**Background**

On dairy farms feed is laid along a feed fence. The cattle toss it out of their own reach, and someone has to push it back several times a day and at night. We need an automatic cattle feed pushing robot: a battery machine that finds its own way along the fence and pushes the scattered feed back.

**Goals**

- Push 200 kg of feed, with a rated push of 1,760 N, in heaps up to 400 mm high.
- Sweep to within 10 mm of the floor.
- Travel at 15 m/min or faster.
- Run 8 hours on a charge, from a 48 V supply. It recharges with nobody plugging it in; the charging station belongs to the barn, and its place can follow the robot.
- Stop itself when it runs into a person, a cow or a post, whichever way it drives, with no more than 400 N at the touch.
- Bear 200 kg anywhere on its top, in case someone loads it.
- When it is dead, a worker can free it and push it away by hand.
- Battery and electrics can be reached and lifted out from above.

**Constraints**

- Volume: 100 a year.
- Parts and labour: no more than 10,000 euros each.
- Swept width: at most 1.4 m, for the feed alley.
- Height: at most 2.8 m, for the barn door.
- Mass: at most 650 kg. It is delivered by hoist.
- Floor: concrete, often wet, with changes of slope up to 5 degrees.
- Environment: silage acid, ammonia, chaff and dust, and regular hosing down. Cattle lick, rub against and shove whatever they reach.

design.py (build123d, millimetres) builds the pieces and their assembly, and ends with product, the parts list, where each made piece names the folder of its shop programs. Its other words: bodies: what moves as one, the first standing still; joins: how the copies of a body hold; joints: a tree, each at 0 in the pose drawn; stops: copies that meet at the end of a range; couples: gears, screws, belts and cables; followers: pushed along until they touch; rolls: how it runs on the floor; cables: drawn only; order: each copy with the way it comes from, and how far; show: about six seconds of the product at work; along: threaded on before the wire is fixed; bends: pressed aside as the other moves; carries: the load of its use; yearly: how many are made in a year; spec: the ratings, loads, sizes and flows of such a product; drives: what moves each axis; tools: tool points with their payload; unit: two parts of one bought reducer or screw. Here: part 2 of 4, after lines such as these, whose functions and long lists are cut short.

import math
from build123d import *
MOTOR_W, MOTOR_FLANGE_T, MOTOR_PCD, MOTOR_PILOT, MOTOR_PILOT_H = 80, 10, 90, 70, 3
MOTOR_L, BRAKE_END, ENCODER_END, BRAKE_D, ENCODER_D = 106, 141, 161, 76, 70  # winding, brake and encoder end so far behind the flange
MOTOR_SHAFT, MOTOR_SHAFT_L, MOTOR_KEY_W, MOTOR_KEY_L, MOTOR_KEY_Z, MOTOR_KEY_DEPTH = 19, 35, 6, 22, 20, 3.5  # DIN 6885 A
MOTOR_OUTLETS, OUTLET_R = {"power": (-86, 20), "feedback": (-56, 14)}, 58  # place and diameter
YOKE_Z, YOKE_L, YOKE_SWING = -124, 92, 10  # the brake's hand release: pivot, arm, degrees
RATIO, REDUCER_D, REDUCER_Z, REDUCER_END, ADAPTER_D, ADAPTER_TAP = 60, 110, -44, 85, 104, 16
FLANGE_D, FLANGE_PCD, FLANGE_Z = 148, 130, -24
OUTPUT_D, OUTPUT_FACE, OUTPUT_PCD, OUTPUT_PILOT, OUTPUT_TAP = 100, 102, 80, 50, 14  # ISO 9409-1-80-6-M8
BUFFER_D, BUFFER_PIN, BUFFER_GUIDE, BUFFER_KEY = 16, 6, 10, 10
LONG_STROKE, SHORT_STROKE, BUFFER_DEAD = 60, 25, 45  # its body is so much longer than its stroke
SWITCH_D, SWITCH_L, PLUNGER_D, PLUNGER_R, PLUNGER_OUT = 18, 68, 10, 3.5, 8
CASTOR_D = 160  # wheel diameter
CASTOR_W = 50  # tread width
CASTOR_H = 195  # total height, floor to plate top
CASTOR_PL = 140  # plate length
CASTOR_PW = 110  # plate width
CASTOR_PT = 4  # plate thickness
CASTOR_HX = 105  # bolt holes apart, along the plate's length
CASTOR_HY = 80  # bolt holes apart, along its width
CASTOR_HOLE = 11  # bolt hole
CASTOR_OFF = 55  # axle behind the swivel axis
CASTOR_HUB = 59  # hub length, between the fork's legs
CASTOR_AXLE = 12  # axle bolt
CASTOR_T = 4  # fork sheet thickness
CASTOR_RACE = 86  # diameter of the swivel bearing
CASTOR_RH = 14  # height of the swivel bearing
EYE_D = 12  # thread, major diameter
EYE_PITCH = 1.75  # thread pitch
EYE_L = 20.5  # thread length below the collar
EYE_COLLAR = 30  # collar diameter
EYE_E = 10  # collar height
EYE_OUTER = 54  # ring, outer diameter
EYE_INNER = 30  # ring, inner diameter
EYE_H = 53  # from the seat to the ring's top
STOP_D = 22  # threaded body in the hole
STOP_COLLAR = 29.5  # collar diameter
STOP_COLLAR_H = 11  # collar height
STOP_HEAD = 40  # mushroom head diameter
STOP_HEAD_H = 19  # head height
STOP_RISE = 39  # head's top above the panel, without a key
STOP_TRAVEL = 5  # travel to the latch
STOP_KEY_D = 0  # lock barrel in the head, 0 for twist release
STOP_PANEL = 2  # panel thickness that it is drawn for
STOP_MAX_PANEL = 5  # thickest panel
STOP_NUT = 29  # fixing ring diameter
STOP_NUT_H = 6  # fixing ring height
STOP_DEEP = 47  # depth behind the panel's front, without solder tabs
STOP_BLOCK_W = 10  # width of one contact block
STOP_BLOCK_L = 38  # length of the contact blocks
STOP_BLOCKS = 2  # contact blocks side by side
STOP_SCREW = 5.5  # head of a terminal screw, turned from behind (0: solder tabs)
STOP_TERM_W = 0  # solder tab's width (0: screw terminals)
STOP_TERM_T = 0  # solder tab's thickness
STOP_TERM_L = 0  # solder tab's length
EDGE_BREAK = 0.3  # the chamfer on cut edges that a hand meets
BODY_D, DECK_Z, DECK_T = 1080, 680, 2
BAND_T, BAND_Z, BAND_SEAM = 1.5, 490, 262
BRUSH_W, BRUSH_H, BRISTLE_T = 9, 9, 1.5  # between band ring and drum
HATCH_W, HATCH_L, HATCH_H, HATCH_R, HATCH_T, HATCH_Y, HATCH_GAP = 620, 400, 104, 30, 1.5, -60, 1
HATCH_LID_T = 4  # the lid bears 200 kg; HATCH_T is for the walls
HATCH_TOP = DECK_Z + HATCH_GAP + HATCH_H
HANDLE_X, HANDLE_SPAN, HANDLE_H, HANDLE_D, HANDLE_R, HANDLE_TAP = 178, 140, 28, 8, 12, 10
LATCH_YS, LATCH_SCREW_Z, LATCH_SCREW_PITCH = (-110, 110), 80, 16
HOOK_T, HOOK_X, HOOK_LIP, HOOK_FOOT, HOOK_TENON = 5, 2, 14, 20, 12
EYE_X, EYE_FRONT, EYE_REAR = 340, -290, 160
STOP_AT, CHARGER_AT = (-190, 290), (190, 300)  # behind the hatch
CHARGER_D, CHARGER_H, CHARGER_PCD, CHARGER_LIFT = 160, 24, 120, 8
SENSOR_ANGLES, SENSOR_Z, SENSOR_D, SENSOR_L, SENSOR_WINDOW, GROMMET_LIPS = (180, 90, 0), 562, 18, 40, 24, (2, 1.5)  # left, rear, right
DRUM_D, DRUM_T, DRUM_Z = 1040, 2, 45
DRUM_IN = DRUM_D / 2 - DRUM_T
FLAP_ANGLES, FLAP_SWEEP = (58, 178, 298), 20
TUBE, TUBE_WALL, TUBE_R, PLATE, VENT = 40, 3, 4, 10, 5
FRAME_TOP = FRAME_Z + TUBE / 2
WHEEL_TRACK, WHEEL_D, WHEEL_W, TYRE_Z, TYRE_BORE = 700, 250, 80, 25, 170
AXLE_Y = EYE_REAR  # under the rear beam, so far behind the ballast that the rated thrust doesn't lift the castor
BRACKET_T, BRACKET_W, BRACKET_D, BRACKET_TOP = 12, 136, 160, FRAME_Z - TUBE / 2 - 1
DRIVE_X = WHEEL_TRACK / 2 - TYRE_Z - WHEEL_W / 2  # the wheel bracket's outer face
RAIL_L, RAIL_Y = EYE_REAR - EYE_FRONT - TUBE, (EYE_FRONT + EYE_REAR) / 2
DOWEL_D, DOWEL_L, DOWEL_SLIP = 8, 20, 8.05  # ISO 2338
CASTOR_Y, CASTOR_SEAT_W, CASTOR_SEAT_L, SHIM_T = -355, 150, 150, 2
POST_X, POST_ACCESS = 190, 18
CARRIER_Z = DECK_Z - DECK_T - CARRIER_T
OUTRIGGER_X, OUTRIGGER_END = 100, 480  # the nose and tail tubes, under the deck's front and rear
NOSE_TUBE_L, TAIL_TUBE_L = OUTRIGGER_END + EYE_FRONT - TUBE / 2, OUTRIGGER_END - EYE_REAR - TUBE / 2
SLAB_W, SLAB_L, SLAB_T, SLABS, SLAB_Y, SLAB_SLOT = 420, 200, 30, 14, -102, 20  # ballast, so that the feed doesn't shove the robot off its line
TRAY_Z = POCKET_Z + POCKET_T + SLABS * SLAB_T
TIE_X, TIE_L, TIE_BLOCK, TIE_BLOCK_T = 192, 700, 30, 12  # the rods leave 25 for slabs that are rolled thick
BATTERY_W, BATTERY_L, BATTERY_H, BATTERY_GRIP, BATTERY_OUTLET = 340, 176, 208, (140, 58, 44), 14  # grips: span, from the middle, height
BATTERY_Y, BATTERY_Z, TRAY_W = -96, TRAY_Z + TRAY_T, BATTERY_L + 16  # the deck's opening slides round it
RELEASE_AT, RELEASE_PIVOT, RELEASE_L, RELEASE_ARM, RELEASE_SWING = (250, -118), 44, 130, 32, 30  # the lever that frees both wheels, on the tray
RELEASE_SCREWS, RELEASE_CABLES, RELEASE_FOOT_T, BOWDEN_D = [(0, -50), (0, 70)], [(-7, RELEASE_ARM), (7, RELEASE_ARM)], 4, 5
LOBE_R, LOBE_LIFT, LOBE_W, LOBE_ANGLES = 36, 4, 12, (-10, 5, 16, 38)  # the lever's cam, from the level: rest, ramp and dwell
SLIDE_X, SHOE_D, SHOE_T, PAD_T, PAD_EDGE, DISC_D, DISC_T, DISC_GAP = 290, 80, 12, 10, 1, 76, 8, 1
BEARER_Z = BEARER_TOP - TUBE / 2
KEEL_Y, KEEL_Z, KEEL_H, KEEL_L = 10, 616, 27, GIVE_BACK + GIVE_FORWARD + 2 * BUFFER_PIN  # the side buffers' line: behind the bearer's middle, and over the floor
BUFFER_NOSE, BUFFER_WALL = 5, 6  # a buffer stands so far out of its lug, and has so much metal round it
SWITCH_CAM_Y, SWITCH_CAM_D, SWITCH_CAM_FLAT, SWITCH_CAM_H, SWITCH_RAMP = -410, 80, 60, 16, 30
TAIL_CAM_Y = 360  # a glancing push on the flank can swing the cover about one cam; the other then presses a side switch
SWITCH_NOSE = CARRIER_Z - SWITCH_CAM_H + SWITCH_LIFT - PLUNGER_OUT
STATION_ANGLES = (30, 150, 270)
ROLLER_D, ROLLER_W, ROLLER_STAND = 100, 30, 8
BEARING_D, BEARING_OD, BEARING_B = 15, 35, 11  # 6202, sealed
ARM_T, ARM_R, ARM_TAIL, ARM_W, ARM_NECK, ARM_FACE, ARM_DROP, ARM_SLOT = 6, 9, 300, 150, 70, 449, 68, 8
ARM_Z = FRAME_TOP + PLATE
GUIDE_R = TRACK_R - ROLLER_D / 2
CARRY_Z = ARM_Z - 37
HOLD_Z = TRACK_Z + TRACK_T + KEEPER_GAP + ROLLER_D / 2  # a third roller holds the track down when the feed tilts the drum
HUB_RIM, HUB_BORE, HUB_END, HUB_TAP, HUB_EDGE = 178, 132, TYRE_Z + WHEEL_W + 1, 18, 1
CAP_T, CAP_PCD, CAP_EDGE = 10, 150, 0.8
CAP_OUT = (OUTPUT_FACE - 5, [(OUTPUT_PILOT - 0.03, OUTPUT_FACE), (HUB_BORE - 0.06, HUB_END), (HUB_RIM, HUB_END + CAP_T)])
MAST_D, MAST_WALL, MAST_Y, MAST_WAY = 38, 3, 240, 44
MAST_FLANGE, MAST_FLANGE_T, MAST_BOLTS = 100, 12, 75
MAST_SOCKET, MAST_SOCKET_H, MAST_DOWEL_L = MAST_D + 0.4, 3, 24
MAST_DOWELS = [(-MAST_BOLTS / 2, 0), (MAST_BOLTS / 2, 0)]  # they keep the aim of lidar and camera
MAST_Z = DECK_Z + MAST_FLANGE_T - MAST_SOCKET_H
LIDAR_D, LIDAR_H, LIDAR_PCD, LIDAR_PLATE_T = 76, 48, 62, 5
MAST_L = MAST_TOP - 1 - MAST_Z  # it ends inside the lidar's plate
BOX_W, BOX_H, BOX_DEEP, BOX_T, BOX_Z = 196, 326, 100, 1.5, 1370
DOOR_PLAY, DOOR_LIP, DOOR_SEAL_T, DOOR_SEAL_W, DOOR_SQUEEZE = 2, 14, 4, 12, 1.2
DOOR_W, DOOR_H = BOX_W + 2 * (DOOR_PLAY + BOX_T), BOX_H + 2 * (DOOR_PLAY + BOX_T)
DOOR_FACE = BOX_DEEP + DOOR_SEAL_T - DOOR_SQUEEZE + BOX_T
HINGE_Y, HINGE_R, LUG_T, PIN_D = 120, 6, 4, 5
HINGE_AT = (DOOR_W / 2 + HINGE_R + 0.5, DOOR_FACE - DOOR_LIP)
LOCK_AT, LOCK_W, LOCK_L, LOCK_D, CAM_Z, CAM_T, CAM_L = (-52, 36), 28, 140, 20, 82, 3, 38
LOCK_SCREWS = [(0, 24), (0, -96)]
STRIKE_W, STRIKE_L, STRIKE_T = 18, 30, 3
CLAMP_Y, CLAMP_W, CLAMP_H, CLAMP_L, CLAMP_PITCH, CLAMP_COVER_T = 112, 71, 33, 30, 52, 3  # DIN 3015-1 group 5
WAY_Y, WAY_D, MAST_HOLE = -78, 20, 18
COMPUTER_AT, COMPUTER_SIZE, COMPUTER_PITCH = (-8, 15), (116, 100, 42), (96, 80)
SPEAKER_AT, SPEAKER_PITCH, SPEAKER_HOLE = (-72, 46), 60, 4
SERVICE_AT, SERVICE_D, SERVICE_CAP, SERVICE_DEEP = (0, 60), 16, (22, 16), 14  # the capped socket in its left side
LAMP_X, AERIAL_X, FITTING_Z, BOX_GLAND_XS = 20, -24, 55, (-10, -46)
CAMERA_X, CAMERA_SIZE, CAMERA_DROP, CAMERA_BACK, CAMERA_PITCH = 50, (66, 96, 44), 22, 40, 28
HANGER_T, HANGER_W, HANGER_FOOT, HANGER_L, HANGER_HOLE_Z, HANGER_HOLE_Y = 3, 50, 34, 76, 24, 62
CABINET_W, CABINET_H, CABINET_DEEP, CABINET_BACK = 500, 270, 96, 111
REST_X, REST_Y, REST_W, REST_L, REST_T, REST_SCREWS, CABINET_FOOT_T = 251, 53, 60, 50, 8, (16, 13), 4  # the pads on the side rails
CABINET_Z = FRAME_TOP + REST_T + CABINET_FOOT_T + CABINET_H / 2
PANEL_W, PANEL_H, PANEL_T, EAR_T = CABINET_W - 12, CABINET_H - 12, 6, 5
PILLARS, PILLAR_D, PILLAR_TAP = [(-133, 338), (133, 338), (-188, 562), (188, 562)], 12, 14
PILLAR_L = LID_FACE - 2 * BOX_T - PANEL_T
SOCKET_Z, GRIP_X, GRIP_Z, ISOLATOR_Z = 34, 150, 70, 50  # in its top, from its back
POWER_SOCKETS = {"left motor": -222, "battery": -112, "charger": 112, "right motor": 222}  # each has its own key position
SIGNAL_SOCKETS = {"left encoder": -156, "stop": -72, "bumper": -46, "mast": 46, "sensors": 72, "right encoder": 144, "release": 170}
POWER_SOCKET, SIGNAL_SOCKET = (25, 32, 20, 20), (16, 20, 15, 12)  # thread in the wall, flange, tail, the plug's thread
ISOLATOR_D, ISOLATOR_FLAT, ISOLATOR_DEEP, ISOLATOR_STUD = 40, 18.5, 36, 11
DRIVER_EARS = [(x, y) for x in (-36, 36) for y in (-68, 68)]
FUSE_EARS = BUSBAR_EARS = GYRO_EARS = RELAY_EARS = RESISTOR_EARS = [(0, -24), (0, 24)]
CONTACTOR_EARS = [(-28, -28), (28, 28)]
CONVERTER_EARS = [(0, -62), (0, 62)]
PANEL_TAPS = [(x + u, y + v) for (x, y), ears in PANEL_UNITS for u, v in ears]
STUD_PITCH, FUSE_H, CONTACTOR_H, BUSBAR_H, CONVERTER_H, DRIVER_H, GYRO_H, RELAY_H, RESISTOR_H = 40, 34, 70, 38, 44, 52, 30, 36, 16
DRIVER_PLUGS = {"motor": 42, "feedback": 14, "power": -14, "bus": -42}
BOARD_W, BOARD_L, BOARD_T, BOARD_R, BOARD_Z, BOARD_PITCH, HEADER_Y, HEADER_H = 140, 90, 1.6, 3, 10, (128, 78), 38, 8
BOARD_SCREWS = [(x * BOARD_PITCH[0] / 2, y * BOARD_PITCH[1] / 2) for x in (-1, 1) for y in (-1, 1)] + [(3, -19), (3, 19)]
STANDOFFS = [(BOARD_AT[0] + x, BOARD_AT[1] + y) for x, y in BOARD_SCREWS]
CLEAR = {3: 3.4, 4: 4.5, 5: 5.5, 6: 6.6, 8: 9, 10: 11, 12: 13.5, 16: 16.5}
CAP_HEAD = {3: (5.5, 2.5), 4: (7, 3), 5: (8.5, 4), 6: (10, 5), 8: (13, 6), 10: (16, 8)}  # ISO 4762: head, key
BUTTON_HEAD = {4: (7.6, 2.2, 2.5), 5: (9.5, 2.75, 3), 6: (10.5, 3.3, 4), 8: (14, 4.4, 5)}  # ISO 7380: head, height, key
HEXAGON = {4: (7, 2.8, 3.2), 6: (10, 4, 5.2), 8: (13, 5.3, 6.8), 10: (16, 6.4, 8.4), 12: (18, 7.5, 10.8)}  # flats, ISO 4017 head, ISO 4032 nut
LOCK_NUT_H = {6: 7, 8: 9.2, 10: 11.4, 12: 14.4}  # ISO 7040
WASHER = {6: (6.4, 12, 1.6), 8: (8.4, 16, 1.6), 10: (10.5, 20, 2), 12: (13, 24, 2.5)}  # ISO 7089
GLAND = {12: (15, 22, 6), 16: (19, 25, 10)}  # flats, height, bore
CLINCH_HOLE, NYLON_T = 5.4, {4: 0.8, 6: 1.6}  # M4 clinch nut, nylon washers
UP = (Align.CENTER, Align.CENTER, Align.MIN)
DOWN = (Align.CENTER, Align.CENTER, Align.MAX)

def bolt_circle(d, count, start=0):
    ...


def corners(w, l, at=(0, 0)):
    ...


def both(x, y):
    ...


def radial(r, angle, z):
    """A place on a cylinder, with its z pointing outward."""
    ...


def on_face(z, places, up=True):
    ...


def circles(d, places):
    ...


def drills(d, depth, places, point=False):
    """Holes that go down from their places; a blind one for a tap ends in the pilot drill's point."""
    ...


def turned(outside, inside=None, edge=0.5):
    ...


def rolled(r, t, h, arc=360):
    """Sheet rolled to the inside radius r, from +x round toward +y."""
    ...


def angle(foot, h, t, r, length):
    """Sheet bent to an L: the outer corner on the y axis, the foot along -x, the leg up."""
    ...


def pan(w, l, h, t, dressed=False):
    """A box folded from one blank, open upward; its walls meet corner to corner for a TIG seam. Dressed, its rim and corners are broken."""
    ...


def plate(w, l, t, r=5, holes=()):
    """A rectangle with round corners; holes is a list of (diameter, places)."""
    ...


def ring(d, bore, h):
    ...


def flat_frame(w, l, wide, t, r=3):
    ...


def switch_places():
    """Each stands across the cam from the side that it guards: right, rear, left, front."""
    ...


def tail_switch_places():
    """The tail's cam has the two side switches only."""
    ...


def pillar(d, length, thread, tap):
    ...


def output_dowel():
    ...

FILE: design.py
def make_hub_cap():
    """The wheel's disc. It is piloted, pinned and bolted on the gearbox's flange (ISO 9409-1-80-6-M8), and its rim keeps the tyre on."""
    face = HUB_END + CAP_T
    with BuildPart() as cap:
        add(turned(CAP_OUT, edge=CAP_EDGE))
        add(drills(CLEAR[8], face - OUTPUT_FACE, on_face(face, bolt_circle(CAP_PCD, 6) + bolt_circle(OUTPUT_PCD, 6))), mode=Mode.SUBTRACT)
        add(drills(DOWEL_SLIP, face - OUTPUT_FACE, on_face(face, output_dowel())), mode=Mode.SUBTRACT)
    return cap.part


# ======== Mast and control box

def mast_hole_z():
    return BOX_Z + WAY_Y - MAST_Z


def make_mast():
    with BuildPart() as mast:
        add(ring(MAST_D, MAST_D - 2 * MAST_WALL, MAST_L))
        add(drills(MAST_HOLE, 8, [radial(MAST_D / 2, 270, mast_hole_z())]), mode=Mode.SUBTRACT)
    return mast.part


def make_mast_flange():
    with BuildPart() as flange:
        add(plate(MAST_FLANGE, MAST_FLANGE, MAST_FLANGE_T, 10, [(CLEAR[8], corners(MAST_BOLTS, MAST_BOLTS)), (DOWEL_SLIP, MAST_DOWELS), (16, [(0, 0)])]))
        add(drills(MAST_SOCKET, MAST_SOCKET_H, [(0, 0, MAST_FLANGE_T)]), mode=Mode.SUBTRACT)
    return flange.part


def make_lidar_plate():
    with BuildPart() as piece:
        add(ring(LIDAR_D + 4, MAST_SOCKET, LIDAR_PLATE_T))
        add(drills(CLEAR[5], LIDAR_PLATE_T, on_face(LIDAR_PLATE_T, bolt_circle(LIDAR_PCD, 3, 90))), mode=Mode.SUBTRACT)
    return piece.part


def box_top(x, z=FITTING_Z):
    return Pos(x, BOX_H / 2, z) * Rot(-90, 0, 0)


def box_bottom(x, z=FITTING_Z):
    return Pos(x, -BOX_H / 2, z) * Rot(90, 0, 0)


def box_side(y, z, side=1):
    return Pos(side * BOX_W / 2, y, z) * Rot(0, side * 90, 0)


def hanger_screws():
    return [box_bottom(CAMERA_X + s * CAMERA_PITCH / 2, CAMERA_BACK - HANGER_T + HANGER_HOLE_Z) for s in (-1, 1)]


def speaker_screws():
    return [box_side(SPEAKER_AT[0] + s * SPEAKER_PITCH / 2, SPEAKER_AT[1]) for s in (-1, 1)]


def make_control_box(dressed=True):
    with BuildPart() as box:
        add(pan(BOX_W, BOX_H, BOX_DEEP, BOX_T, dressed))
        for d, places in ((CLEAR[6], on_face(BOX_T, corners(CLAMP_PITCH, 2 * CLAMP_Y))), (WAY_D, on_face(BOX_T, [(0, WAY_Y)])),
                          (CLEAR[4], on_face(BOX_T, corners(*COMPUTER_PITCH, COMPUTER_AT)) + hanger_screws() + speaker_screws()),
                          (22.3, [box_top(LAMP_X)]), (8.2, [box_top(AERIAL_X)]), (12.2, [box_bottom(x) for x in BOX_GLAND_XS]), (SERVICE_D + 0.2, [box_side(*SERVICE_AT, -1)]),
                          (SPEAKER_HOLE, [box_side(SPEAKER_AT[0] + y, SPEAKER_AT[1] + z) for y, z in [(0, 0), *bolt_circle(16, 6), *bolt_circle(30, 10)]])):
            add(drills(d, BOX_T, places), mode=Mode.SUBTRACT)
        if dressed:
            holes = faces().sort_by(Axis.X)[-1].edges().filter_by(GeomType.CIRCLE)
            chamfer([edge for edge in holes if math.isclose(edge.radius, SPEAKER_HOLE / 2)], EDGE_BREAK)
    return box.part


def make_door(dressed=True):
    """Face down, as it is folded."""
    with BuildPart() as door:
        add(pan(DOOR_W, DOOR_H, DOOR_LIP, BOX_T, dressed))
        with BuildSketch():
            with Locations((LOCK_AT[0], -LOCK_AT[1])):
                with Locations((0, (CAM_L - 8) / 2)):  # the cam passes through, turned down
                    SlotCenterToCenter(CAM_L - 8, LOCK_D + 0.4, rotation=90)
                with Locations(*[(x, -y) for x, y in LOCK_SCREWS]):
                    Circle(CLINCH_HOLE / 2)
        extrude(amount=BOX_T, mode=Mode.SUBTRACT)
    return door.part


def make_door_seal():
    return flat_frame(BOX_W + 1, BOX_H + 1, DOOR_SEAL_W, DOOR_SEAL_T)


def make_box_lug():
    """The hinge's fixed half; the door stops against its heel when it is wide open."""
    back = BOX_W / 2 - HINGE_AT[0]
    with BuildPart() as lug:
        with BuildSketch():
            Circle(HINGE_R)
            Polygon((back, -22), (HINGE_R + 0.5, -22), (HINGE_R + 0.5, -4), (HINGE_R, 0), (-HINGE_R, 0), (back, -4), align=None)
            Circle(PIN_D / 2, mode=Mode.SUBTRACT)
        extrude(amount=LUG_T)
    return lug.part


def make_door_lug():
    with BuildPart() as lug:
        with BuildSketch():
            Circle(HINGE_R)
            Polygon((-HINGE_R - 0.5, 0), (HINGE_R, 0), (0, 11), (-HINGE_R - 0.5, 11), align=None)
            Circle(CLEAR[PIN_D] / 2, mode=Mode.SUBTRACT)
        extrude(amount=LUG_T)
    return lug.part


def make_lock_strike():
    with BuildPart() as strike:
        with BuildSketch():
            Rectangle(STRIKE_W, STRIKE_L, align=(Align.MIN, Align.CENTER))
            fillet(vertices().group_by(Axis.X)[-1], 5)
        extrude(amount=STRIKE_T)
    return strike.part


def make_camera_hanger():
    with BuildPart() as hanger:
        add(angle(HANGER_FOOT, HANGER_L, HANGER_T, HANGER_T, HANGER_W))
        add(drills(CLEAR[4], HANGER_T, on_face(HANGER_T, both(-HANGER_HOLE_Z, CAMERA_PITCH / 2))), mode=Mode.SUBTRACT)
        add(drills(CLEAR[4], HANGER_T, [Pos(0, s * CAMERA_PITCH / 2, HANGER_HOLE_Y) * Rot(0, 90, 0) for s in (-1, 1)]), mode=Mode.SUBTRACT)
    return hanger.part


# ======== Electrics

def cabinet_top(x, z=SOCKET_Z):
    return Pos(x, CABINET_H / 2, z) * Rot(-90, 0, 0)


def pillar_places(flip=1):
    return [(x, flip * (y - CABINET_Z)) for x, y in PILLARS]


def grip_feet():
    return [cabinet_top(x + s * HANDLE_SPAN / 2, GRIP_Z) for x in (-GRIP_X, GRIP_X) for s in (-1, 1)]


def isolator_neck(play=0):
    """Round, with a flat that keeps the switch from turning."""
    with BuildSketch(mode=Mode.PRIVATE) as neck:
        Circle(ISOLATOR_D / 2 + play)
        with Locations((ISOLATOR_FLAT + play, 0)):
            Rectangle(ISOLATOR_D, ISOLATOR_D, align=(Align.MIN, Align.CENTER), mode=Mode.SUBTRACT)
    return neck.sketch


def make_cabinet():
    with BuildPart() as cabinet:
        add(pan(CABINET_W, CABINET_H, CABINET_DEEP, BOX_T))
        for d, places in ((CLEAR[6], on_face(BOX_T, pillar_places())), (CLEAR[4], grip_feet()), (POWER_SOCKET[0] + 0.2, [cabinet_top(x) for x in POWER_SOCKETS.values()]),
                          (SIGNAL_SOCKET[0] + 0.2, [cabinet_top(x) for x in SIGNAL_SOCKETS.values()])):
            add(drills(d, BOX_T, places), mode=Mode.SUBTRACT)
        with BuildSketch(Plane(cabinet_top(0, ISOLATOR_Z))):
            add(isolator_neck(0.2))
        extrude(amount=-BOX_T, mode=Mode.SUBTRACT)
    return cabinet.part


def make_cabinet_foot():
    return plate(REST_W, REST_L, CABINET_FOOT_T, 5, [(CLEAR[6] + 1.4, both(*REST_SCREWS))])


def make_cabinet_lid():
    """Face down, as it is folded."""
    lap = 2 * (DOOR_PLAY + BOX_T)
    with BuildPart() as lid:
        add(pan(CABINET_W + lap, CABINET_H + lap, DOOR_LIP, BOX_T))
        add(drills(CLEAR[6], BOX_T, on_face(BOX_T, pillar_places(-1))), mode=Mode.SUBTRACT)
    return lid.part


def make_lid_seal():
    return flat_frame(CABINET_W + 1, CABINET_H + 1, DOOR_SEAL_W - 4, DOOR_SEAL_T)


def make_cabinet_pillar():
    """It holds the panel down and stops the lid when the seal is squeezed."""
    return pillar(PILLAR_D, PILLAR_L, 6, PILLAR_TAP)


def make_panel():
    """It spreads the drivers' heat over the cabinet's back."""
    with BuildPart() as panel:
        with BuildSketch():
            with Locations((0, CABINET_Z)):
                RectangleRounded(PANEL_W, PANEL_H, 10)
            for d, places in ((CLEAR[6], PILLARS), (4, PANEL_TAPS), (3, STANDOFFS)):
                add(circles(d, places), mode=Mode.SUBTRACT)
        extrude(amount=PANEL_T)
    return panel.part


def make_controller_board():
    return plate(BOARD_W, BOARD_L, BOARD_T, BOARD_R, [(3.2, BOARD_SCREWS)])


# ======== Bought: fasteners

def hexagon(flats, h):
    with BuildPart(mode=Mode.PRIVATE) as piece:
        with BuildSketch():
            RegularPolygon(flats / 2, 6, major_radius=False)
        extrude(amount=h)
    return piece.part


def socket_screw(head, d, length, key, top):
    with BuildPart(mode=Mode.PRIVATE) as screw:
        add(head)
        Cylinder(d / 2, length, align=DOWN)
        with Locations((0, 0, 0.45 * top)):
            add(hexagon(key, top), mode=Mode.SUBTRACT)
    return screw.part


def make_cap_screw(d, length):
    with BuildPart() as head:
        Cylinder(CAP_HEAD[d][0] / 2, d, align=UP)
    return socket_screw(head.part, d, length, CAP_HEAD[d][1], d)


def make_button_screw(d, length):
    across, high, key = BUTTON_HEAD[d]
    with BuildPart() as head:
        Cylinder(across / 2, high, align=UP)
        fillet(head.edges().sort_by(Axis.Z)[-1], 0.8 * high)
    return socket_screw(head.part, d, length, key, high)


def make_bolt(d, length):
    with BuildPart() as bolt:
        add(hexagon(*HEXAGON[d][:2]))
        Cylinder(d / 2, length, align=DOWN)
    return bolt.part


def make_thin_nut(d, flats, h):
    with BuildPart() as nut:
        add(hexagon(flats, h))
        Hole(d / 2)
    return nut.part


def make_nut(d):
    return make_thin_nut(d, HEXAGON[d][0], HEXAGON[d][2])


def make_lock_nut(d):
    with BuildPart() as nut:
        add(hexagon(HEXAGON[d][0], HEXAGON[d][2]))
        Cylinder(0.46 * HEXAGON[d][0], LOCK_NUT_H[d], align=UP)
        Hole(d / 2)
    return nut.part


def make_washer(d):
    return ring(WASHER[d][1], WASHER[d][0], WASHER[d][2])


def make_rod(d, length, align=DOWN):
    with BuildPart() as rod:
        Cylinder(d / 2, length, align=align)
    return rod.part


def make_dowel(length):
    return turned((0, [(DOWEL_D, length)]), edge=0.8)


def make_standoff():
    with BuildPart() as standoff:
        add(hexagon(5.5, BOARD_Z))
        Cylinder(1.5, 5, align=DOWN)
        add(drills(3, 7, [(0, 0, BOARD_Z)]), mode=Mode.SUBTRACT)
    return standoff.part


def make_clinch_nut():
    with BuildPart() as nut:
        Cylinder(3.95, 2, align=UP)
        Cylinder(CLINCH_HOLE / 2, 0.9, align=DOWN)
        Hole(2)
    return nut.part


def make_key(w, length):
    with BuildPart() as key:
        with BuildSketch():
            SlotOverall(length, w, rotation=90)
        extrude(amount=w)
    return key.part


def make_gland(d):
    flats, high, bore = GLAND[d]
    with BuildPart() as gland:
        add(hexagon(flats, 3.5))
        Cylinder(0.47 * d, 6, align=UP)
        with Locations((0, 0, 5.5)):
            Cylinder(0.55 * flats, high - 5.5, align=UP)
        fillet(gland.edges().sort_by(Axis.Z)[-1], 3.5)
        Cylinder(d / 2, 8, align=DOWN)
        Hole(bore / 2)
    return gland.part


# ======== Bought: running gear

def make_bearing_inner():
    return turned((0, [(21.4, BEARING_B)]), (0, [(BEARING_D, BEARING_B)]), 0.4)


def make_bearing_outer():
    return turned((0, [(BEARING_OD, BEARING_B)]), (0, [(21.9, BEARING_B)]), 0.4)


def make_tyre():
    with BuildPart() as tyre:
        add(ring(WHEEL_D, TYRE_BORE, WHEEL_W))
        chamfer(tyre.edges().filter_by(GeomType.CIRCLE).group_by(SortBy.RADIUS)[0], 1.5)
        fillet(tyre.edges().filter_by(GeomType.CIRCLE).group_by(SortBy.RADIUS)[-1], 10)
        for z, start in ((0, 0), (WHEEL_W - 32, 10)):  # staggered tread grooves
            with Locations((0, 0, z)):
                with PolarLocations(WHEEL_D / 2, 18, start):
                    Box(12, 8, 32, align=UP, mode=Mode.SUBTRACT)
    return tyre.part


def make_reducer_case():
    with BuildPart() as case:
        add(turned((REDUCER_Z, [(ADAPTER_D, FLANGE_Z), (FLANGE_D, -BRACKET_T), (REDUCER_D, REDUCER_END)]),
                   (REDUCER_Z, [(MOTOR_PILOT, REDUCER_Z + 4), (32.1, -30.05), (36.1, 45), (80.1, 75), (60.1, REDUCER_END)])))
        add(drills(CLEAR[8], -BRACKET_T - FLANGE_Z, on_face(-BRACKET_T, bolt_circle(FLANGE_PCD, 6, 30))), mode=Mode.SUBTRACT)
        add(drills(6, ADAPTER_TAP, on_face(REDUCER_Z, bolt_circle(MOTOR_PCD, 4, 45), False)), mode=Mode.SUBTRACT)
    return case.part


def make_reducer_input():
    with BuildPart() as sun:
        add(turned((REDUCER_Z + 6, [(32, -30), (36, 44.6)]), edge=0.3))
        with BuildSketch(Plane.XY.offset(REDUCER_Z)):
            Circle(MOTOR_SHAFT / 2)
            Rectangle(MOTOR_KEY_W, MOTOR_SHAFT / 2 + 2.8, align=(Align.CENTER, Align.MAX))
        extrude(amount=MOTOR_SHAFT_L + 3, mode=Mode.SUBTRACT)
    return sun.part


def make_reducer_output():
    with BuildPart() as output:
        add(turned((45.05, [(80, 74.95), (60, REDUCER_END + 1), (OUTPUT_D, OUTPUT_FACE)])))
        for d, depth, places in ((OUTPUT_PILOT, 7, [(0, 0)]), (8, OUTPUT_TAP, bolt_circle(OUTPUT_PCD, 6)), (DOWEL_D, DOWEL_L / 2, output_dowel())):
            add(drills(d, depth, on_face(OUTPUT_FACE, places)), mode=Mode.SUBTRACT)
    return output.part


def make_motor_stator():
    """The case with winding, brake and encoder, which aren't drawn apart"""
    with BuildPart() as motor:
        with BuildSketch():
            RectangleRounded(MOTOR_W, MOTOR_W, 4)
            with GridLocations(MOTOR_W, MOTOR_W, 2, 2):  # room for the screws
                RectangleRounded(28, 28, 5, mode=Mode.SUBTRACT)
        extrude(amount=-MOTOR_L)
        with Locations((0, 0, -MOTOR_FLANGE_T)):
            add(plate(MOTOR_W, MOTOR_W, MOTOR_FLANGE_T, 8, [(CLEAR[6], bolt_circle(MOTOR_PCD, 4, 45))]))
        Cylinder(MOTOR_PILOT / 2 - 0.015, MOTOR_PILOT_H, align=UP)
        Cylinder(BRAKE_D / 2, BRAKE_END, align=DOWN)
        Cylinder(ENCODER_D / 2, ENCODER_END, align=DOWN)
        for z, d in MOTOR_OUTLETS.values():
            with Locations(radial(0, 180, z)):
                Cylinder(d / 2, OUTLET_R, align=UP)
        with Locations((0, 0, YOKE_Z)):
            Cylinder(3, BRAKE_D + 14, rotation=(90, 0, 0))
        with BuildSketch(Plane.XY.offset(-ENCODER_END)):  # the stop for the release cable's sheath
            Rectangle(YOKE_L + 10, 18, align=(Align.MAX, Align.CENTER))
            add(circles(BOWDEN_D + 3, [(-YOKE_L, 0)]), mode=Mode.SUBTRACT)
        extrude(amount=4)
        add(turned((10 - MOTOR_L, [(50.2, -15), (MOTOR_SHAFT + 0.1, MOTOR_PILOT_H + 1)]), edge=0.3), mode=Mode.SUBTRACT)
    return motor.part


def make_motor_rotor():
    with BuildPart() as rotor:
        add(turned((10.05 - MOTOR_L, [(50, -15.05), (MOTOR_SHAFT - 0.02, MOTOR_SHAFT_L)])))
        with BuildSketch(Plane.XZ.offset(MOTOR_SHAFT / 2)):
            with Locations((0, MOTOR_KEY_Z)):
                SlotOverall(MOTOR_KEY_L, MOTOR_KEY_W, rotation=90)
        extrude(amount=-MOTOR_KEY_DEPTH, mode=Mode.SUBTRACT)
    return rotor.part


def make_brake_lever():
    """The yoke that draws the brake's armature off its disc."""
    half = BRAKE_D / 2 + 1
    with BuildPart() as yoke:
        with BuildSketch(Plane.XY.offset(YOKE_Z)):
            with Locations((8, 0)):
                Rectangle(half + 15, 2 * half + 8, align=(Align.MAX, Align.CENTER))
                Rectangle(YOKE_L + 16, 14, align=(Align.MAX, Align.CENTER))
                Rectangle(half + 11, 2 * half, align=(Align.MAX, Align.CENTER), mode=Mode.SUBTRACT)
        extrude(amount=5, both=True)
        with Locations((0, 0, YOKE_Z)):
            Cylinder(3.05, 2 * BRAKE_D, rotation=(90, 0, 0), mode=Mode.SUBTRACT)
    return yoke.part


def make_release_base():
    """A foot with two cheeks, the lever's pin, and a ferrule for each sheath."""
    with BuildPart() as base:
        with Locations((0, (RELEASE_SCREWS[0][1] + RELEASE_SCREWS[1][1]) / 2)):
            add(plate(40, RELEASE_SCREWS[1][1] - RELEASE_SCREWS[0][1] + 24, RELEASE_FOOT_T))
        with GridLocations(28.4, 0, 2, 1):
            Box(4, 36, RELEASE_PIVOT + 14, align=UP)
        with Locations((0, 0, RELEASE_PIVOT)):
            Cylinder(4, 36, rotation=(0, 90, 0))
        with Locations(*RELEASE_CABLES):
            Cylinder(4.3, 12, align=DOWN)
            Hole(BOWDEN_D / 2 + 0.5)
        with Locations(*RELEASE_SCREWS):
            Hole(CLEAR[6] / 2)
    return base.part


def make_release_lever():
    """Upright, the brakes are on; pulled forward, it latches and the robot can be pushed, and its cam holds the stop loop open."""
    rest, ramp, dwell, end = (180 - a for a in LOBE_ANGLES)
    with BuildPart() as lever:
        with BuildSketch(Plane.YZ):
            with BuildLine():
                low = CenterArc((0, RELEASE_PIVOT), LOBE_R, rest, ramp - rest)
                high = CenterArc((0, RELEASE_PIVOT), LOBE_R + LOBE_LIFT, dwell, end - dwell)
                Line(low @ 1, high @ 0)
                Polyline(high @ 1, (0, RELEASE_PIVOT), low @ 0)
            make_face()
        extrude(amount=LOBE_W / 2, both=True)
        with Locations((0, 0, RELEASE_PIVOT)):
            Cylinder(14, 24, rotation=(0, 90, 0))
            Box(24, RELEASE_ARM + 6, 8, align=(Align.CENTER, Align.MIN, Align.CENTER))
            Cylinder(6, RELEASE_L, align=UP)
            add(turned((RELEASE_L - 90, [(24, RELEASE_L)]), edge=3))
            Cylinder(4.05, 24, rotation=(0, 90, 0), mode=Mode.SUBTRACT)
    return lever.part


def make_buffer(stroke):
    # Its piston and seals aren't drawn
    with BuildPart() as buffer:
        Cylinder(BUFFER_D / 2, stroke + BUFFER_DEAD, align=DOWN)
        Cylinder(BUFFER_PIN / 2 + 0.05, stroke + BUFFER_GUIDE, align=DOWN, mode=Mode.SUBTRACT)
        with Locations((0, 0, -stroke - BUFFER_DEAD)):
            add(hexagon(BUFFER_KEY, 6), mode=Mode.SUBTRACT)
    return buffer.part


def make_buffer_pin(stroke):
    with BuildPart() as pin:
        with Locations((0, 0, stroke)):
            Cylinder(BUFFER_PIN / 2, stroke + BUFFER_GUIDE, align=DOWN)
        fillet(pin.edges().sort_by(Axis.Z)[-1], 1.5)
    return pin.part


# ======== Bought: fittings

def make_toggle_latch():
    """Shut; y is the height above the deck, and z stands out from the hatch."""
    # Base, lever and bail are drawn as one
    with BuildPart() as latch:
        with Locations((0, LATCH_SCREW_Z, 0)):
            add(plate(LATCH_SCREW_PITCH + 12, 14, 1.5, 3, [(CLEAR[4], [(-LATCH_SCREW_PITCH / 2, 0), (LATCH_SCREW_PITCH / 2, 0)])]))
        with Locations((0, 52, 0)):
            Box(14, 46, 1.5, align=UP)
        with BuildSketch(Plane.YZ):  # lever
            Polygon((29, 1), (48, 1), (66, 9), (72, 12), (72, 14), (33, 14), (29, 10), align=None)
        extrude(amount=8, both=True)
        with BuildSketch(Plane.XY.offset(10)):  # bail
            with Locations((0, HOOK_LIP - 3)):
                RectangleRounded(22, 34, 4, align=(Align.CENTER, Align.MIN))
            with Locations((0, HOOK_LIP)):
                Rectangle(16, 28, align=(Align.CENTER, Align.MIN), mode=Mode.SUBTRACT)
        extrude(amount=3)
    return latch.part


def make_mast_clamp():
    with BuildPart() as half:
        with Locations((0, 0, 0.5)):
            Box(CLAMP_W, CLAMP_L, CLAMP_H - 0.5, align=UP)
        Cylinder(MAST_D / 2, CLAMP_L, rotation=(90, 0, 0), mode=Mode.SUBTRACT)
        with GridLocations(CLAMP_PITCH, 0, 2, 1):
            Hole(CLEAR[6] / 2)
    return half.part


def make_clamp_cover():
    return plate(CLAMP_W, CLAMP_L, CLAMP_COVER_T, 3, [(7, [(-CLAMP_PITCH / 2, 0), (CLAMP_PITCH / 2, 0)])])


def make_grommet():
    """Its neck reaches from the box into the mast."""
    neck = MAST_D / 2 - CLAMP_H - BOX_T - 6
    return turned((neck, [(MAST_HOLE, -BOX_T - 2), (WAY_D + 5, -BOX_T), (WAY_D, 0), (WAY_D + 2.4, 2)]), (neck, [(MAST_HOLE - 4, 2)]))

def make_sensor_grommet():
    inner, outer = GROMMET_LIPS
    return turned((-BAND_T - inner, [(SENSOR_WINDOW + 2.4, -BAND_T), (SENSOR_WINDOW, 0), (SENSOR_WINDOW + 4, outer)]), (-BAND_T - inner, [(SENSOR_D, outer)]))


def make_drum_brush():
    # The tips of its bristles sweep the drum's rim; they are drawn as one thin row
    middle = DRUM_IN + DRUM_T / 2
    with BuildPart() as brush:
        add(rolled(middle - BRISTLE_T / 2, BRISTLE_T, BRUSH_H))
        with Locations((0, 0, BRUSH_H - 1)):
            add(rolled(middle - BRUSH_W / 2, BRUSH_W, 1))
    return brush.part


def make_hinge_pin():
    """As driven, with its ridges pressed flat."""
    with BuildPart() as pin:
        Cylinder(4.4, 3, align=UP)
        fillet(pin.edges().sort_by(Axis.Z)[-1], 2.6)
        Cylinder(PIN_D / 2, 10, align=DOWN)
    return pin.part


def make_lock_housing():
    with BuildPart() as housing:
        with Locations((0, -LOCK_AT[1], 0)):
            add(plate(LOCK_W, LOCK_L, 3, 4))
        Cylinder(LOCK_D / 2, DOOR_FACE - CAM_Z - CAM_T - 0.1, align=DOWN)
        Hole(5.05)
        with Locations(*LOCK_SCREWS):
            Hole(CLEAR[4] / 2)
    return housing.part


def make_lock_handle():
    """The handle, its spindle and the cam."""
    with BuildPart() as handle:
        with BuildSketch(Plane.XY.offset(3.05)):
            with Locations((0, 10)):
                RectangleRounded(20, 96, 6, align=(Align.CENTER, Align.MAX))
        extrude(amount=5)
        with BuildSketch(Plane.XY.offset(CAM_Z - DOOR_FACE)):
            with Locations((8, 0)):
                SlotOverall(CAM_L + 8, 16, align=(Align.MAX, Align.CENTER))
        extrude(amount=CAM_T)
        chamfer(handle.edges().filter_by_position(Axis.Z, CAM_Z + CAM_T - DOOR_FACE - 0.01, CAM_Z + CAM_T - DOOR_FACE + 0.01), 1.5, 4)  # ramps draw the door in
        with Locations((0, 0, 4)):
            Cylinder(5, 4 + DOOR_FACE - CAM_Z, align=DOWN)
    return handle.part


# ======== Bought: electrics

def unit(w, l, h, ears, r=3):
    """A case on a foot, with a hole at each ear."""
    with BuildPart(mode=Mode.PRIVATE) as case:
        add(plate(w, l, h, r))
        add(plate(max(w, 2 * max(abs(x) for x, _ in ears) + 14), max(l, 2 * max(abs(y) for _, y in ears) + 14), EAR_T, 3, [(CLEAR[4], ears)]))
    return case.part


def stud_unit(w, l, h, ears, r=3, stud_y=0):
    """Switchgear with two M6 terminal studs, whose tips are h high."""
    with BuildPart(mode=Mode.PRIVATE) as piece:
        add(unit(w, l, h - 14, ears, r))
        with Locations(*[(s * STUD_PITCH / 2, stud_y, h - 14) for s in (-1, 1)]):
            add(hexagon(10, 6))
            Cylinder(3, 14, align=UP)
    return piece.part


def make_fuse():
    return stud_unit(64, 30, FUSE_H, FUSE_EARS)


def make_busbar():
    return stud_unit(70, 32, BUSBAR_H, BUSBAR_EARS)


def make_contactor():
    return stud_unit(60, 58, CONTACTOR_H, CONTACTOR_EARS, 26)


def make_isolator():
    """Its flange lies on the cabinet's top, and its studs hang inside."""
    with BuildPart() as isolator:
        Cylinder(28, 4, align=UP)
        extrude(isolator_neck(), amount=-ISOLATOR_DEEP)
        with Locations(*on_face(-ISOLATOR_DEEP, [(-ISOLATOR_STUD, 0), (ISOLATOR_STUD, 0)], False)):
            add(hexagon(10, 6))
            Cylinder(3, 14, align=UP)
        add(turned((-15, [(16.1, -11), (10.1, 5)]), edge=0.2), mode=Mode.SUBTRACT)
    return isolator.part


def make_isolator_handle():
    with BuildPart() as handle:
        add(turned((-14.95, [(16, -11.05), (10, 5)]), edge=0.3))  # the spindle and its cam
        with Locations((0, 0, 4.05)):
            Cylinder(20, 5, align=UP)
            add(plate(12, 48, 26, 5))
    return handle.part


def make_socket(wall, flange, tail, bore):
    """A sealed panel socket with a key. Its insert and contacts aren't drawn"""
    with BuildPart() as socket:
        add(turned((-tail - 4, [(bore - 2, -tail), (wall, 0), (flange, 4)])))
        add(drills(bore, 9, [(0, 0, 4)]), mode=Mode.SUBTRACT)
        with Locations((0.3 * bore, 0, -5)):
            Box(2, 1.5, 4, align=UP)
    return socket.part


def make_plug(socket, high, elbow=0):
    """Seated in its socket; an elbow points along +y. The screwed ring is drawn as one with it"""
    _, flange, _, bore = socket
    body = flange - 4
    with BuildPart() as plug:
        add(turned((-4.5, [(bore, 4.1), (flange, 12), (body, high + (body / 2 + 1 if elbow else 0))])))
        if elbow:
            with Locations(Pos(0, 0, high) * Rot(-90, 0, 0)):
                add(turned((0, [(body - 2, elbow)]), edge=2))
        with Locations((0.3 * bore, 0, -5)):
            Box(2.4, 1.9, 5, align=UP, mode=Mode.SUBTRACT)
    return plug.part


def make_relay():
    return unit(28, 30, RELAY_H, RELAY_EARS)


def make_resistor():
    return unit(16, 30, RESISTOR_H, RESISTOR_EARS)


def make_converter():
    with BuildPart() as converter:
        add(unit(74, 108, CONVERTER_H - 10, CONVERTER_EARS))
        with Locations((0, 42, CONVERTER_H - 10)):
            Box(60, 14, 10, align=UP)
        with Locations((0, -12, CONVERTER_H - 14)):
            with GridLocations(9, 0, 7, 1):
                Box(4, 76, 4, align=UP, mode=Mode.SUBTRACT)
    return converter.part


def make_driver():
    with BuildPart() as driver:
        add(unit(96, 120, DRIVER_H - 12, DRIVER_EARS))
        with Locations(*[(0, y, DRIVER_H - 12) for y in DRIVER_PLUGS.values()]):
            Box(34, 16, 12, align=UP)
        with Locations(*[(s * x, 0, DRIVER_H - 24) for s in (-1, 1) for x in (26, 33, 40)]):
            Box(4, 120, 12, align=UP, mode=Mode.SUBTRACT)
    return driver.part


def make_gyro():
    with BuildPart() as gyro:
        add(unit(46, 36, GYRO_H - 8, GYRO_EARS))
        Cylinder(6, GYRO_H, align=UP)
    return gyro.part


def make_battery():
    """With two grips, and the outlet of its lead."""
    span, y, high = BATTERY_GRIP
    with BuildPart() as battery:
        add(plate(BATTERY_W, BATTERY_L, BATTERY_H, 10))
        for side in (-1, 1):
            with BuildSketch(Plane.XZ.offset(side * y)):
                with Locations((0, BATTERY_H)):
                    RectangleRounded(span, 2 * high, 18)
                    RectangleRounded(span - 24, 2 * high - 20, 8, mode=Mode.SUBTRACT)
            extrude(amount=9, both=True)
        with Locations((POWER_SOCKETS["battery"], BATTERY_L / 2 - 30, BATTERY_H)):
            add(plate(30, 40, 2 * BATTERY_OUTLET))
    return battery.part


def make_charger():
    with BuildPart() as charger:
        Cylinder(CHARGER_D / 2, CHARGER_H, align=UP)
        fillet(charger.edges().sort_by(Axis.Z)[-1], 6)
        add(drills(5, 12, on_face(0, bolt_circle(CHARGER_PCD, 4, 45), False)), mode=Mode.SUBTRACT)
    return charger.part


def make_lidar():
    with BuildPart() as lidar:
        Cylinder(LIDAR_D / 2, 22, align=UP)
        with Locations((0, 0, 22)):
            Cone(LIDAR_D / 2 - 4, LIDAR_D / 2 - 8, LIDAR_H - 22, align=UP)
        fillet(lidar.edges().sort_by(Axis.Z)[-1], 4)
        add(drills(5, 10, on_face(0, bolt_circle(LIDAR_PCD, 3, 90), False)), mode=Mode.SUBTRACT)
    return lidar.part


def camera_holes():
    return [(s * CAMERA_PITCH / 2, CAMERA_DROP + CAMERA_SIZE[1] / 2 - HANGER_HOLE_Y) for s in (-1, 1)]


def make_camera():
    with BuildPart() as camera:
        add(plate(*CAMERA_SIZE, 6))
        chamfer(camera.faces().sort_by(Axis.Z)[-1].edges(), 2)
        add(drills(14, 1.5, on_face(CAMERA_SIZE[2], [(-14, -22), (14, -22)])), mode=Mode.SUBTRACT)  # lenses
        add(drills(4, 8, on_face(0, camera_holes(), False)), mode=Mode.SUBTRACT)
    return camera.part


def make_computer():
    w, l, h = COMPUTER_SIZE
    with BuildPart() as computer:
        add(plate(w, l, h, 4))
        with Locations((0, 0, h)):
            with GridLocations(9, 0, 12, 1):
                Box(5, l, 8, align=DOWN, mode=Mode.SUBTRACT)
        add(drills(4, 8, on_face(0, corners(*COMPUTER_PITCH), False)), mode=Mode.SUBTRACT)
    return computer.part


def make_speaker():
    with BuildPart() as speaker:
        with BuildSketch():
            Circle(24)
            SlotCenterToCenter(SPEAKER_PITCH, 12, rotation=90)
            add(circles(4, both(0, SPEAKER_PITCH / 2)), mode=Mode.SUBTRACT)
        extrude(amount=6)
        Cylinder(16, 20, align=UP)
        Cone(20, 6, 5, align=UP, mode=Mode.SUBTRACT)
    return speaker.part


def make_lamp():
    with BuildPart() as lamp:
        Cylinder(14.5, 6, align=UP)
        Cylinder(12, 26, align=UP)
        fillet(lamp.edges().sort_by(Axis.Z)[-1], 10)
        Cylinder(11, 36, align=DOWN)
    return lamp.part


def make_aerial():
    with BuildPart() as aerial:
        Cylinder(6.5, 18, align=UP)
        Cone(3.5, 2, 110, align=UP)
        Cylinder(4, 12, align=DOWN)
    return aerial.part


def make_breather():
    with BuildPart() as breather:
        add(hexagon(17, 5))
        Cylinder(8, 12, align=UP)
        Cylinder(6, 8, align=DOWN)
    return breather.part


def make_service_socket():
    # Its screw cap is drawn as one with it
    across, high = SERVICE_CAP
    return turned((-SERVICE_DEEP, [(SERVICE_D, 0), (across, 3), (across - 2, high)]), edge=1)


def make_sensor():
    with BuildPart() as sensor:
        Cylinder(SENSOR_D / 2, SENSOR_L, align=DOWN)
        Cylinder(SENSOR_WINDOW / 2, 2, align=UP)
        add(drills(SENSOR_D - 4, 0.6, [(0, 0, 2)]), mode=Mode.SUBTRACT)
    return sensor.part


def make_limit_switch():
    with BuildPart() as switch:
        Cylinder(SWITCH_D / 2, SWITCH_L, align=DOWN)
        Cylinder(PLUNGER_D / 2 + 0.05, 10 + PLUNGER_OUT, align=DOWN, mode=Mode.SUBTRACT)
    return switch.part


def make_switch_plunger():
    with BuildPart() as plunger:
        with Locations((0, 0, PLUNGER_OUT)):
            Cylinder(PLUNGER_D / 2, 10 + PLUNGER_OUT, align=DOWN)
        fillet(plunger.edges().sort_by(Axis.Z)[-1], PLUNGER_R)
    return plunger.part


# ======== Bought: catalogue units

def make_castor_plate():
    with BuildPart() as plate:
        with Locations((0, 0, -CASTOR_PT / 2)):
            Box(CASTOR_PL, CASTOR_PW, CASTOR_PT)
        fillet(plate.edges().filter_by(Axis.Z), 2.5 * CASTOR_PT)
        with GridLocations(CASTOR_HX, CASTOR_HY, 2, 2):
            Hole(CASTOR_HOLE / 2)
        with Locations((0, 0, -CASTOR_PT)):  # upper ball race
            Cone(0.36 * CASTOR_RACE, 0.46 * CASTOR_RACE, 0.45 * CASTOR_RH, rotation=(180, 0, 0), align=(Align.CENTER, Align.CENTER, Align.MIN))
        floor = CASTOR_PT + CASTOR_RH + CASTOR_T
        with Locations((0, 0, -floor / 2 - 0.2)):  # king pin, riveted under the fork
            Cylinder(CASTOR_AXLE / 2 + 1, floor + 0.4 - CASTOR_PT)
        with Locations((0, 0, -floor - 0.2)):
            Cone(0.8 * CASTOR_AXLE + 1, 0.6 * CASTOR_AXLE, 0.3 * CASTOR_AXLE, rotation=(180, 0, 0), align=(Align.CENTER, Align.CENTER, Align.MIN))
        Cylinder(0.8 * CASTOR_AXLE, CASTOR_PT, mode=Mode.SUBTRACT)  # the pin's head lies sunk in the plate
    return plate.part


def make_castor_fork():
    top, axle = -CASTOR_PT - CASTOR_RH, CASTOR_D / 2 - CASTOR_H
    with BuildPart() as fork:
        with BuildSketch(Plane.YZ):  # bent sheet: a crown and two legs
            with Locations((0, top - CASTOR_H)):
                RectangleRounded(CASTOR_HUB + 2 * CASTOR_T, 2 * CASTOR_H, 2.5 * CASTOR_T)
                RectangleRounded(CASTOR_HUB, 2 * CASTOR_H - 2 * CASTOR_T, 1.5 * CASTOR_T, mode=Mode.SUBTRACT)
        extrude(amount=2 * CASTOR_D, both=True)
        with BuildSketch(Plane.XZ):  # outline from the side
            with Locations((-CASTOR_OFF, axle)):
                Circle(1.3 * CASTOR_AXLE)
            with Locations((0, top - CASTOR_RH / 2)):
                Rectangle(CASTOR_RACE, CASTOR_RH)
            make_hull()
        extrude(amount=CASTOR_D, both=True, mode=Mode.INTERSECT)
        with Locations((0, 0, top)):  # lower ball race
            Cone(CASTOR_RACE / 2, 0.46 * CASTOR_RACE, 0.5 * CASTOR_RH, align=(Align.CENTER, Align.CENTER, Align.MIN))
        with Locations((0, 0, top)):
            Cylinder(CASTOR_AXLE / 2 + 1.1, 3 * CASTOR_RH, mode=Mode.SUBTRACT)
        with Locations(Location((-CASTOR_OFF, 0, axle), (90, 0, 0))):
            Cylinder(CASTOR_AXLE / 2, CASTOR_HUB + 2 * CASTOR_T + 1.6 * CASTOR_AXLE)
        for side in (-1, 1):  # bolt head and nut
            with BuildSketch(Plane((-CASTOR_OFF, side * (CASTOR_HUB / 2 + CASTOR_T), axle), (1, 0, 0), (0, side, 0))):
                RegularPolygon(0.8 * CASTOR_AXLE, 6, major_radius=False)
            extrude(amount=0.65 * CASTOR_AXLE)
    return fork.part


def make_castor_wheel():
    with BuildPart() as wheel:
        with Locations(Location((-CASTOR_OFF, 0, CASTOR_D / 2 - CASTOR_H), (90, 0, 0))):
            Cylinder(CASTOR_D / 2, CASTOR_W)
        fillet(wheel.edges().filter_by(GeomType.CIRCLE), 0.16 * CASTOR_W)
        for side in (-1, 1):
            with Locations(Location((-CASTOR_OFF, side * CASTOR_W / 2, CASTOR_D / 2 - CASTOR_H), (90, 0, 0))):
                Cylinder(0.38 * CASTOR_D, 0.06 * CASTOR_W, mode=Mode.SUBTRACT)  # the rim lies in from the tread
                Cylinder(0.33 * CASTOR_D, 0.6 * CASTOR_W, mode=Mode.SUBTRACT)
        with Locations(Location((-CASTOR_OFF, 0, CASTOR_D / 2 - CASTOR_H), (90, 0, 0))):
            Cylinder(0.9 * CASTOR_AXLE + 2, CASTOR_HUB - 0.4)
            Cylinder(CASTOR_AXLE / 2 + 0.1, 2 * CASTOR_HUB, mode=Mode.SUBTRACT)
    return wheel.part


def make_eye_bolt():
    wire = (EYE_OUTER - EYE_INNER) / 2
    middle = EYE_H - EYE_OUTER / 2
    with BuildPart() as bolt:
        Cylinder(EYE_D / 2, EYE_L, align=(Align.CENTER, Align.CENTER, Align.MAX))
        chamfer(bolt.faces().sort_by(Axis.Z)[0].edges(), EYE_PITCH * 0.6)
        # the collar rises as a cone into the ring
        Cylinder(EYE_COLLAR / 2, 0.45 * EYE_E, align=(Align.CENTER, Align.CENTER, Align.MIN))
        with Locations((0, 0, 0.45 * EYE_E)):
            Cone(0.49 * EYE_COLLAR, 0.28 * wire, 0.55 * EYE_E, align=(Align.CENTER, Align.CENTER, Align.MIN))
        with Locations(Location((0, 0, middle), (90, 0, 0))):
            Torus(EYE_OUTER / 2 - wire / 2, wire / 2)
    return bolt.part


def make_stop_body():
    with BuildPart() as body:
        Cylinder(STOP_COLLAR / 2, STOP_COLLAR_H, align=(Align.CENTER, Align.CENTER, Align.MIN))
        fillet(body.edges().group_by(Axis.Z)[-1], 1.2)
        Cylinder(STOP_D / 2, STOP_MAX_PANEL + STOP_NUT_H + 2, rotation=(180, 0, 0), align=(Align.CENTER, Align.CENTER, Align.MIN))
        with Locations((0, 0, STOP_COLLAR_H)):
            Cylinder(0.41 * STOP_D + 0.15, 2 * STOP_TRAVEL + 2, mode=Mode.SUBTRACT)  # the head's stem slides here
    return body.part


def make_stop_head():
    with BuildPart() as head:
        with Locations((0, 0, STOP_RISE - STOP_HEAD_H / 2)):
            Cylinder(STOP_HEAD / 2, STOP_HEAD_H)
        fillet(head.edges().group_by(Axis.Z)[-1], 0.5 * STOP_HEAD_H)
        fillet(head.edges().group_by(Axis.Z)[0], 1.5)
        with Locations((0, 0, STOP_COLLAR_H - 0.8)):
            Cylinder(0.41 * STOP_D, STOP_RISE - STOP_COLLAR_H - 2, align=(Align.CENTER, Align.CENTER, Align.MIN))
        if STOP_KEY_D:
            with Locations((0, 0, STOP_RISE - 1)):
                Cylinder(STOP_KEY_D / 2, 5, align=(Align.CENTER, Align.CENTER, Align.MIN))
            with Locations((0, 0, STOP_RISE + 4)):
                Box(2, 0.55 * STOP_KEY_D, 6, mode=Mode.SUBTRACT)  # keyway
        else:
            with BuildSketch(Plane.XY.offset(STOP_RISE)):  # arrows that show the way to turn
                for a in (0, 120, 240):
                    SlotArc(CenterArc((0, 0), 0.19 * STOP_HEAD, a, 60), 0.035 * STOP_HEAD)
                    with Locations(Location((0.19 * STOP_HEAD * math.cos(math.radians(a)), 0.19 * STOP_HEAD * math.sin(math.radians(a)), 0), (0, 0, a + 30))):
                        RegularPolygon(0.07 * STOP_HEAD, 3)
            extrude(amount=-0.7, mode=Mode.SUBTRACT)
    return head.part


def make_stop_nut():
    with BuildPart() as nut:
        with Locations((0, 0, -STOP_PANEL - STOP_NUT_H / 2)):
            Cylinder(STOP_NUT / 2, STOP_NUT_H)
            with PolarLocations(STOP_NUT / 2, 12):
                Cylinder(0.05 * STOP_NUT, STOP_NUT_H, mode=Mode.SUBTRACT)
            Cylinder(STOP_D / 2, STOP_NUT_H, mode=Mode.SUBTRACT)
    return nut.part


def make_stop_contacts():
    top = -STOP_MAX_PANEL - STOP_NUT_H - 2
    with BuildPart() as contacts:
        with Locations((0, 0, top - 3)):
            Box(STOP_COLLAR, STOP_COLLAR, 6)  # coupling on the body's end
        fillet(contacts.edges().filter_by(Axis.Z), 2)
        with Locations((0, 0, (top - 6 - STOP_DEEP) / 2)):
            with GridLocations(STOP_BLOCK_W, 0, STOP_BLOCKS, 1):
                Box(STOP_BLOCK_W - 0.3, STOP_BLOCK_L, STOP_DEEP + top - 6)
        if STOP_SCREW:
            with GridLocations(STOP_BLOCK_W, STOP_BLOCK_L, STOP_BLOCKS, 2):
                with Locations((0, 0, 8 - STOP_DEEP)):
                    Box(4.5, 12, 4.5, mode=Mode.SUBTRACT)  # the wire goes in at the block's end
            with GridLocations(STOP_BLOCK_W, STOP_BLOCK_L - 10, STOP_BLOCKS, 2):
                with Locations((0, 0, -STOP_DEEP)):
                    Cylinder(STOP_SCREW / 2 + 0.5, 6, mode=Mode.SUBTRACT)
                with Locations((0, 0, 2.2 - STOP_DEEP)):
                    Cylinder(STOP_SCREW / 2, 2.4)  # terminal screw, sunk
                with Locations((0, 0, 1 - STOP_DEEP)):
                    Box(STOP_SCREW, 1, 1.6, mode=Mode.SUBTRACT)
        else:
            with Locations((0, 0, -STOP_DEEP - STOP_TERM_L / 2)):
                with GridLocations(STOP_BLOCK_W, STOP_BLOCK_L - 1.6 * STOP_TERM_W, STOP_BLOCKS, 2):
                    Box(STOP_TERM_W, STOP_TERM_T, STOP_TERM_L)
    return contacts.part


# ======== Where each copy stands

def at(frames, *places):
    return [frame * place for frame in frames for place in places]


def lift(z, flip=False):
    return Pos(0, 0, z) * Rot(180 if flip else 0, 0, 0)


UPRIGHT = Rot(90, 0, 0)  # a sketch's y becomes the height, and its z points forward
ACROSS = Rot(0, 0, 90) * UPRIGHT  # the same, with its z pointing to +x
SIDES = [Rot(0, 0, 180), Rot(0, 0, 0)]  # -x, +x
DRIVES = [Pos(0, AXLE_Y, WHEEL_D / 2) * side * Pos(DRIVE_X, 0, 0) * Rot(0, 90, 0) for side in SIDES]
STATIONS = [Rot(0, 0, a) for a in STATION_ANGLES]
ROLLERS = at(STATIONS, Pos(ARM_FACE, 0, CARRY_Z) * Rot(0, 90, 0), Pos(GUIDE_R, 0, ARM_Z + ARM_T), Pos(ARM_FACE, 0, HOLD_Z) * Rot(0, 90, 0))  # carrying, guide, keeper; three times
THIRDS = [Rot(0, 0, a) for a in FLAP_ANGLES]
FLAPS = at(THIRDS, Pos(DRUM_D / 2, 0, 0) * Rot(0, 0, -FLAP_SWEEP) * UPRIGHT)
LATCHES = [Pos(0, HATCH_Y, DECK_Z) * side * Pos(HATCH_W / 2, y, 0) * ACROSS for side in SIDES for y in LATCH_YS]
LATCH_HOLES = [Pos(s * LATCH_SCREW_PITCH / 2, LATCH_SCREW_Z, 0) for s in (-1, 1)]
HANDLE_FEET = corners(2 * HANDLE_X, HANDLE_SPAN, (0, HATCH_Y))
EYES = corners(2 * EYE_X, RAIL_L + TUBE, (0, RAIL_Y))
POSTS = corners(2 * POST_X, RAIL_L + TUBE, (0, RAIL_Y))
TIES = [(-TIE_X, SLAB_Y), (TIE_X, SLAB_Y)]
CASTOR_PLATE = Pos(0, CASTOR_Y, CASTOR_H)  # its long side lies across, so that the screws clear the fork
CASTOR = CASTOR_PLATE * Rot(0, 0, -90)
CABINET = Pos(0, CABINET_BACK, CABINET_Z) * UPRIGHT
PANEL = Pos(0, CABINET_BACK - BOX_T - PANEL_T, 0) * UPRIGHT
RESTS = [Pos(0, REST_Y, FRAME_TOP) * side * Pos(REST_X, 0, 0) for side in SIDES]
SOCKETS = {name: CABINET * cabinet_top(x) for name, x in {**POWER_SOCKETS, **SIGNAL_SOCKETS}.items()}
ISOLATOR = CABINET * cabinet_top(0, ISOLATOR_Z)
RELEASE = Pos(*RELEASE_AT, BATTERY_Z)
BOX = Pos(0, MAST_Y - CLAMP_H, BOX_Z) * UPRIGHT
LOCK = BOX * Pos(*LOCK_AT, DOOR_FACE)
HINGES = [BOX * Pos(HINGE_AT[0], s * HINGE_Y, HINGE_AT[1]) * UPRIGHT for s in (-1, 1)]  # z points down
CAMERA = BOX * Pos(CAMERA_X, -BOX_H / 2 - CAMERA_DROP - CAMERA_SIZE[1] / 2, CAMERA_BACK)
SENSORS = [radial(BODY_D / 2, a, SENSOR_Z) for a in SENSOR_ANGLES]
BEAM_YS = (EYE_FRONT, EYE_REAR)
SLIDES = [(s * SLIDE_X, y) for y in BEAM_YS for s in (-1, 1)]
FRONT_BUFFERS = [Pos(s * OUTRIGGER_X, EYE_FRONT - TUBE / 2 - LONG_STROKE, BEARER_Z) * Rot(0, 0, 180) * UPRIGHT for s in (-1, 1)]
REAR_BUFFERS = [Pos(s * OUTRIGGER_X, EYE_REAR + TUBE / 2 + SHORT_STROKE, BEARER_Z) * UPRIGHT for s in (-1, 1)]
SIDE_BUFFERS = [Pos(s * (PLATE / 2 + SHORT_STROKE), y + KEEL_Y, KEEL_Z) * ACROSS * Rot(0, 90 + s * 90, 0) for y in BEAM_YS for s in (-1, 1)]
BEHIND_LUG = lift(-BUFFER_NOSE - PLATE, True)
SWITCHES = at([Pos(0, SWITCH_CAM_Y)], *on_face(SWITCH_NOSE, switch_places()))
TAIL_SWITCHES = at([Pos(0, TAIL_CAM_Y)], *on_face(SWITCH_NOSE, tail_switch_places()))
RELEASE_SWITCH = RELEASE * Pos(0, -LOBE_R - PLUNGER_OUT, RELEASE_PIVOT) * Rot(-90, 0, 0)
TRAY = Pos(0, BATTERY_Y, TRAY_Z)
CHARGER = Pos(*CHARGER_AT, DECK_Z)
MOTORS = at(DRIVES, lift(REDUCER_Z))
ROLLER_BEARINGS = at(ROLLERS, lift(ROLLER_STAND), lift(ROLLER_STAND + ROLLER_W - BEARING_B))
TOP_TUBE_Z = CARRIER_Z - TUBE / 2
BAR_Z = BATTERY_Z + BATTERY_H
INSIDE = lift(-BOX_T, True)  # a nut behind a wall of box or cabinet
HANDLE_SEATS = on_face(HATCH_TOP - HATCH_LID_T, HANDLE_FEET, False) + at([CABINET], *at(grip_feet(), INSIDE))

COVER = {
    # deck frame, deck and hatch
    "Top beam": [Pos(0, y, TOP_TUBE_Z) for y in BEAM_YS],
    "Nose tube": [Pos(s * OUTRIGGER_X, NOSE_TUBE_L / 2 - OUTRIGGER_END, TOP_TUBE_Z) * Rot(0, 0, 90) for s in (-1, 1)],
    "Tail tube": [Pos(s * OUTRIGGER_X, OUTRIGGER_END - TAIL_TUBE_L / 2, TOP_TUBE_Z) * Rot(0, 0, 90) for s in (-1, 1)],
    "Eye block": on_face(TOP_TUBE_Z, EYES),
    "Carrier": [lift(CARRIER_Z)],
    "Mast pad": [Pos(0, MAST_Y, CARRIER_Z - PLATE)],
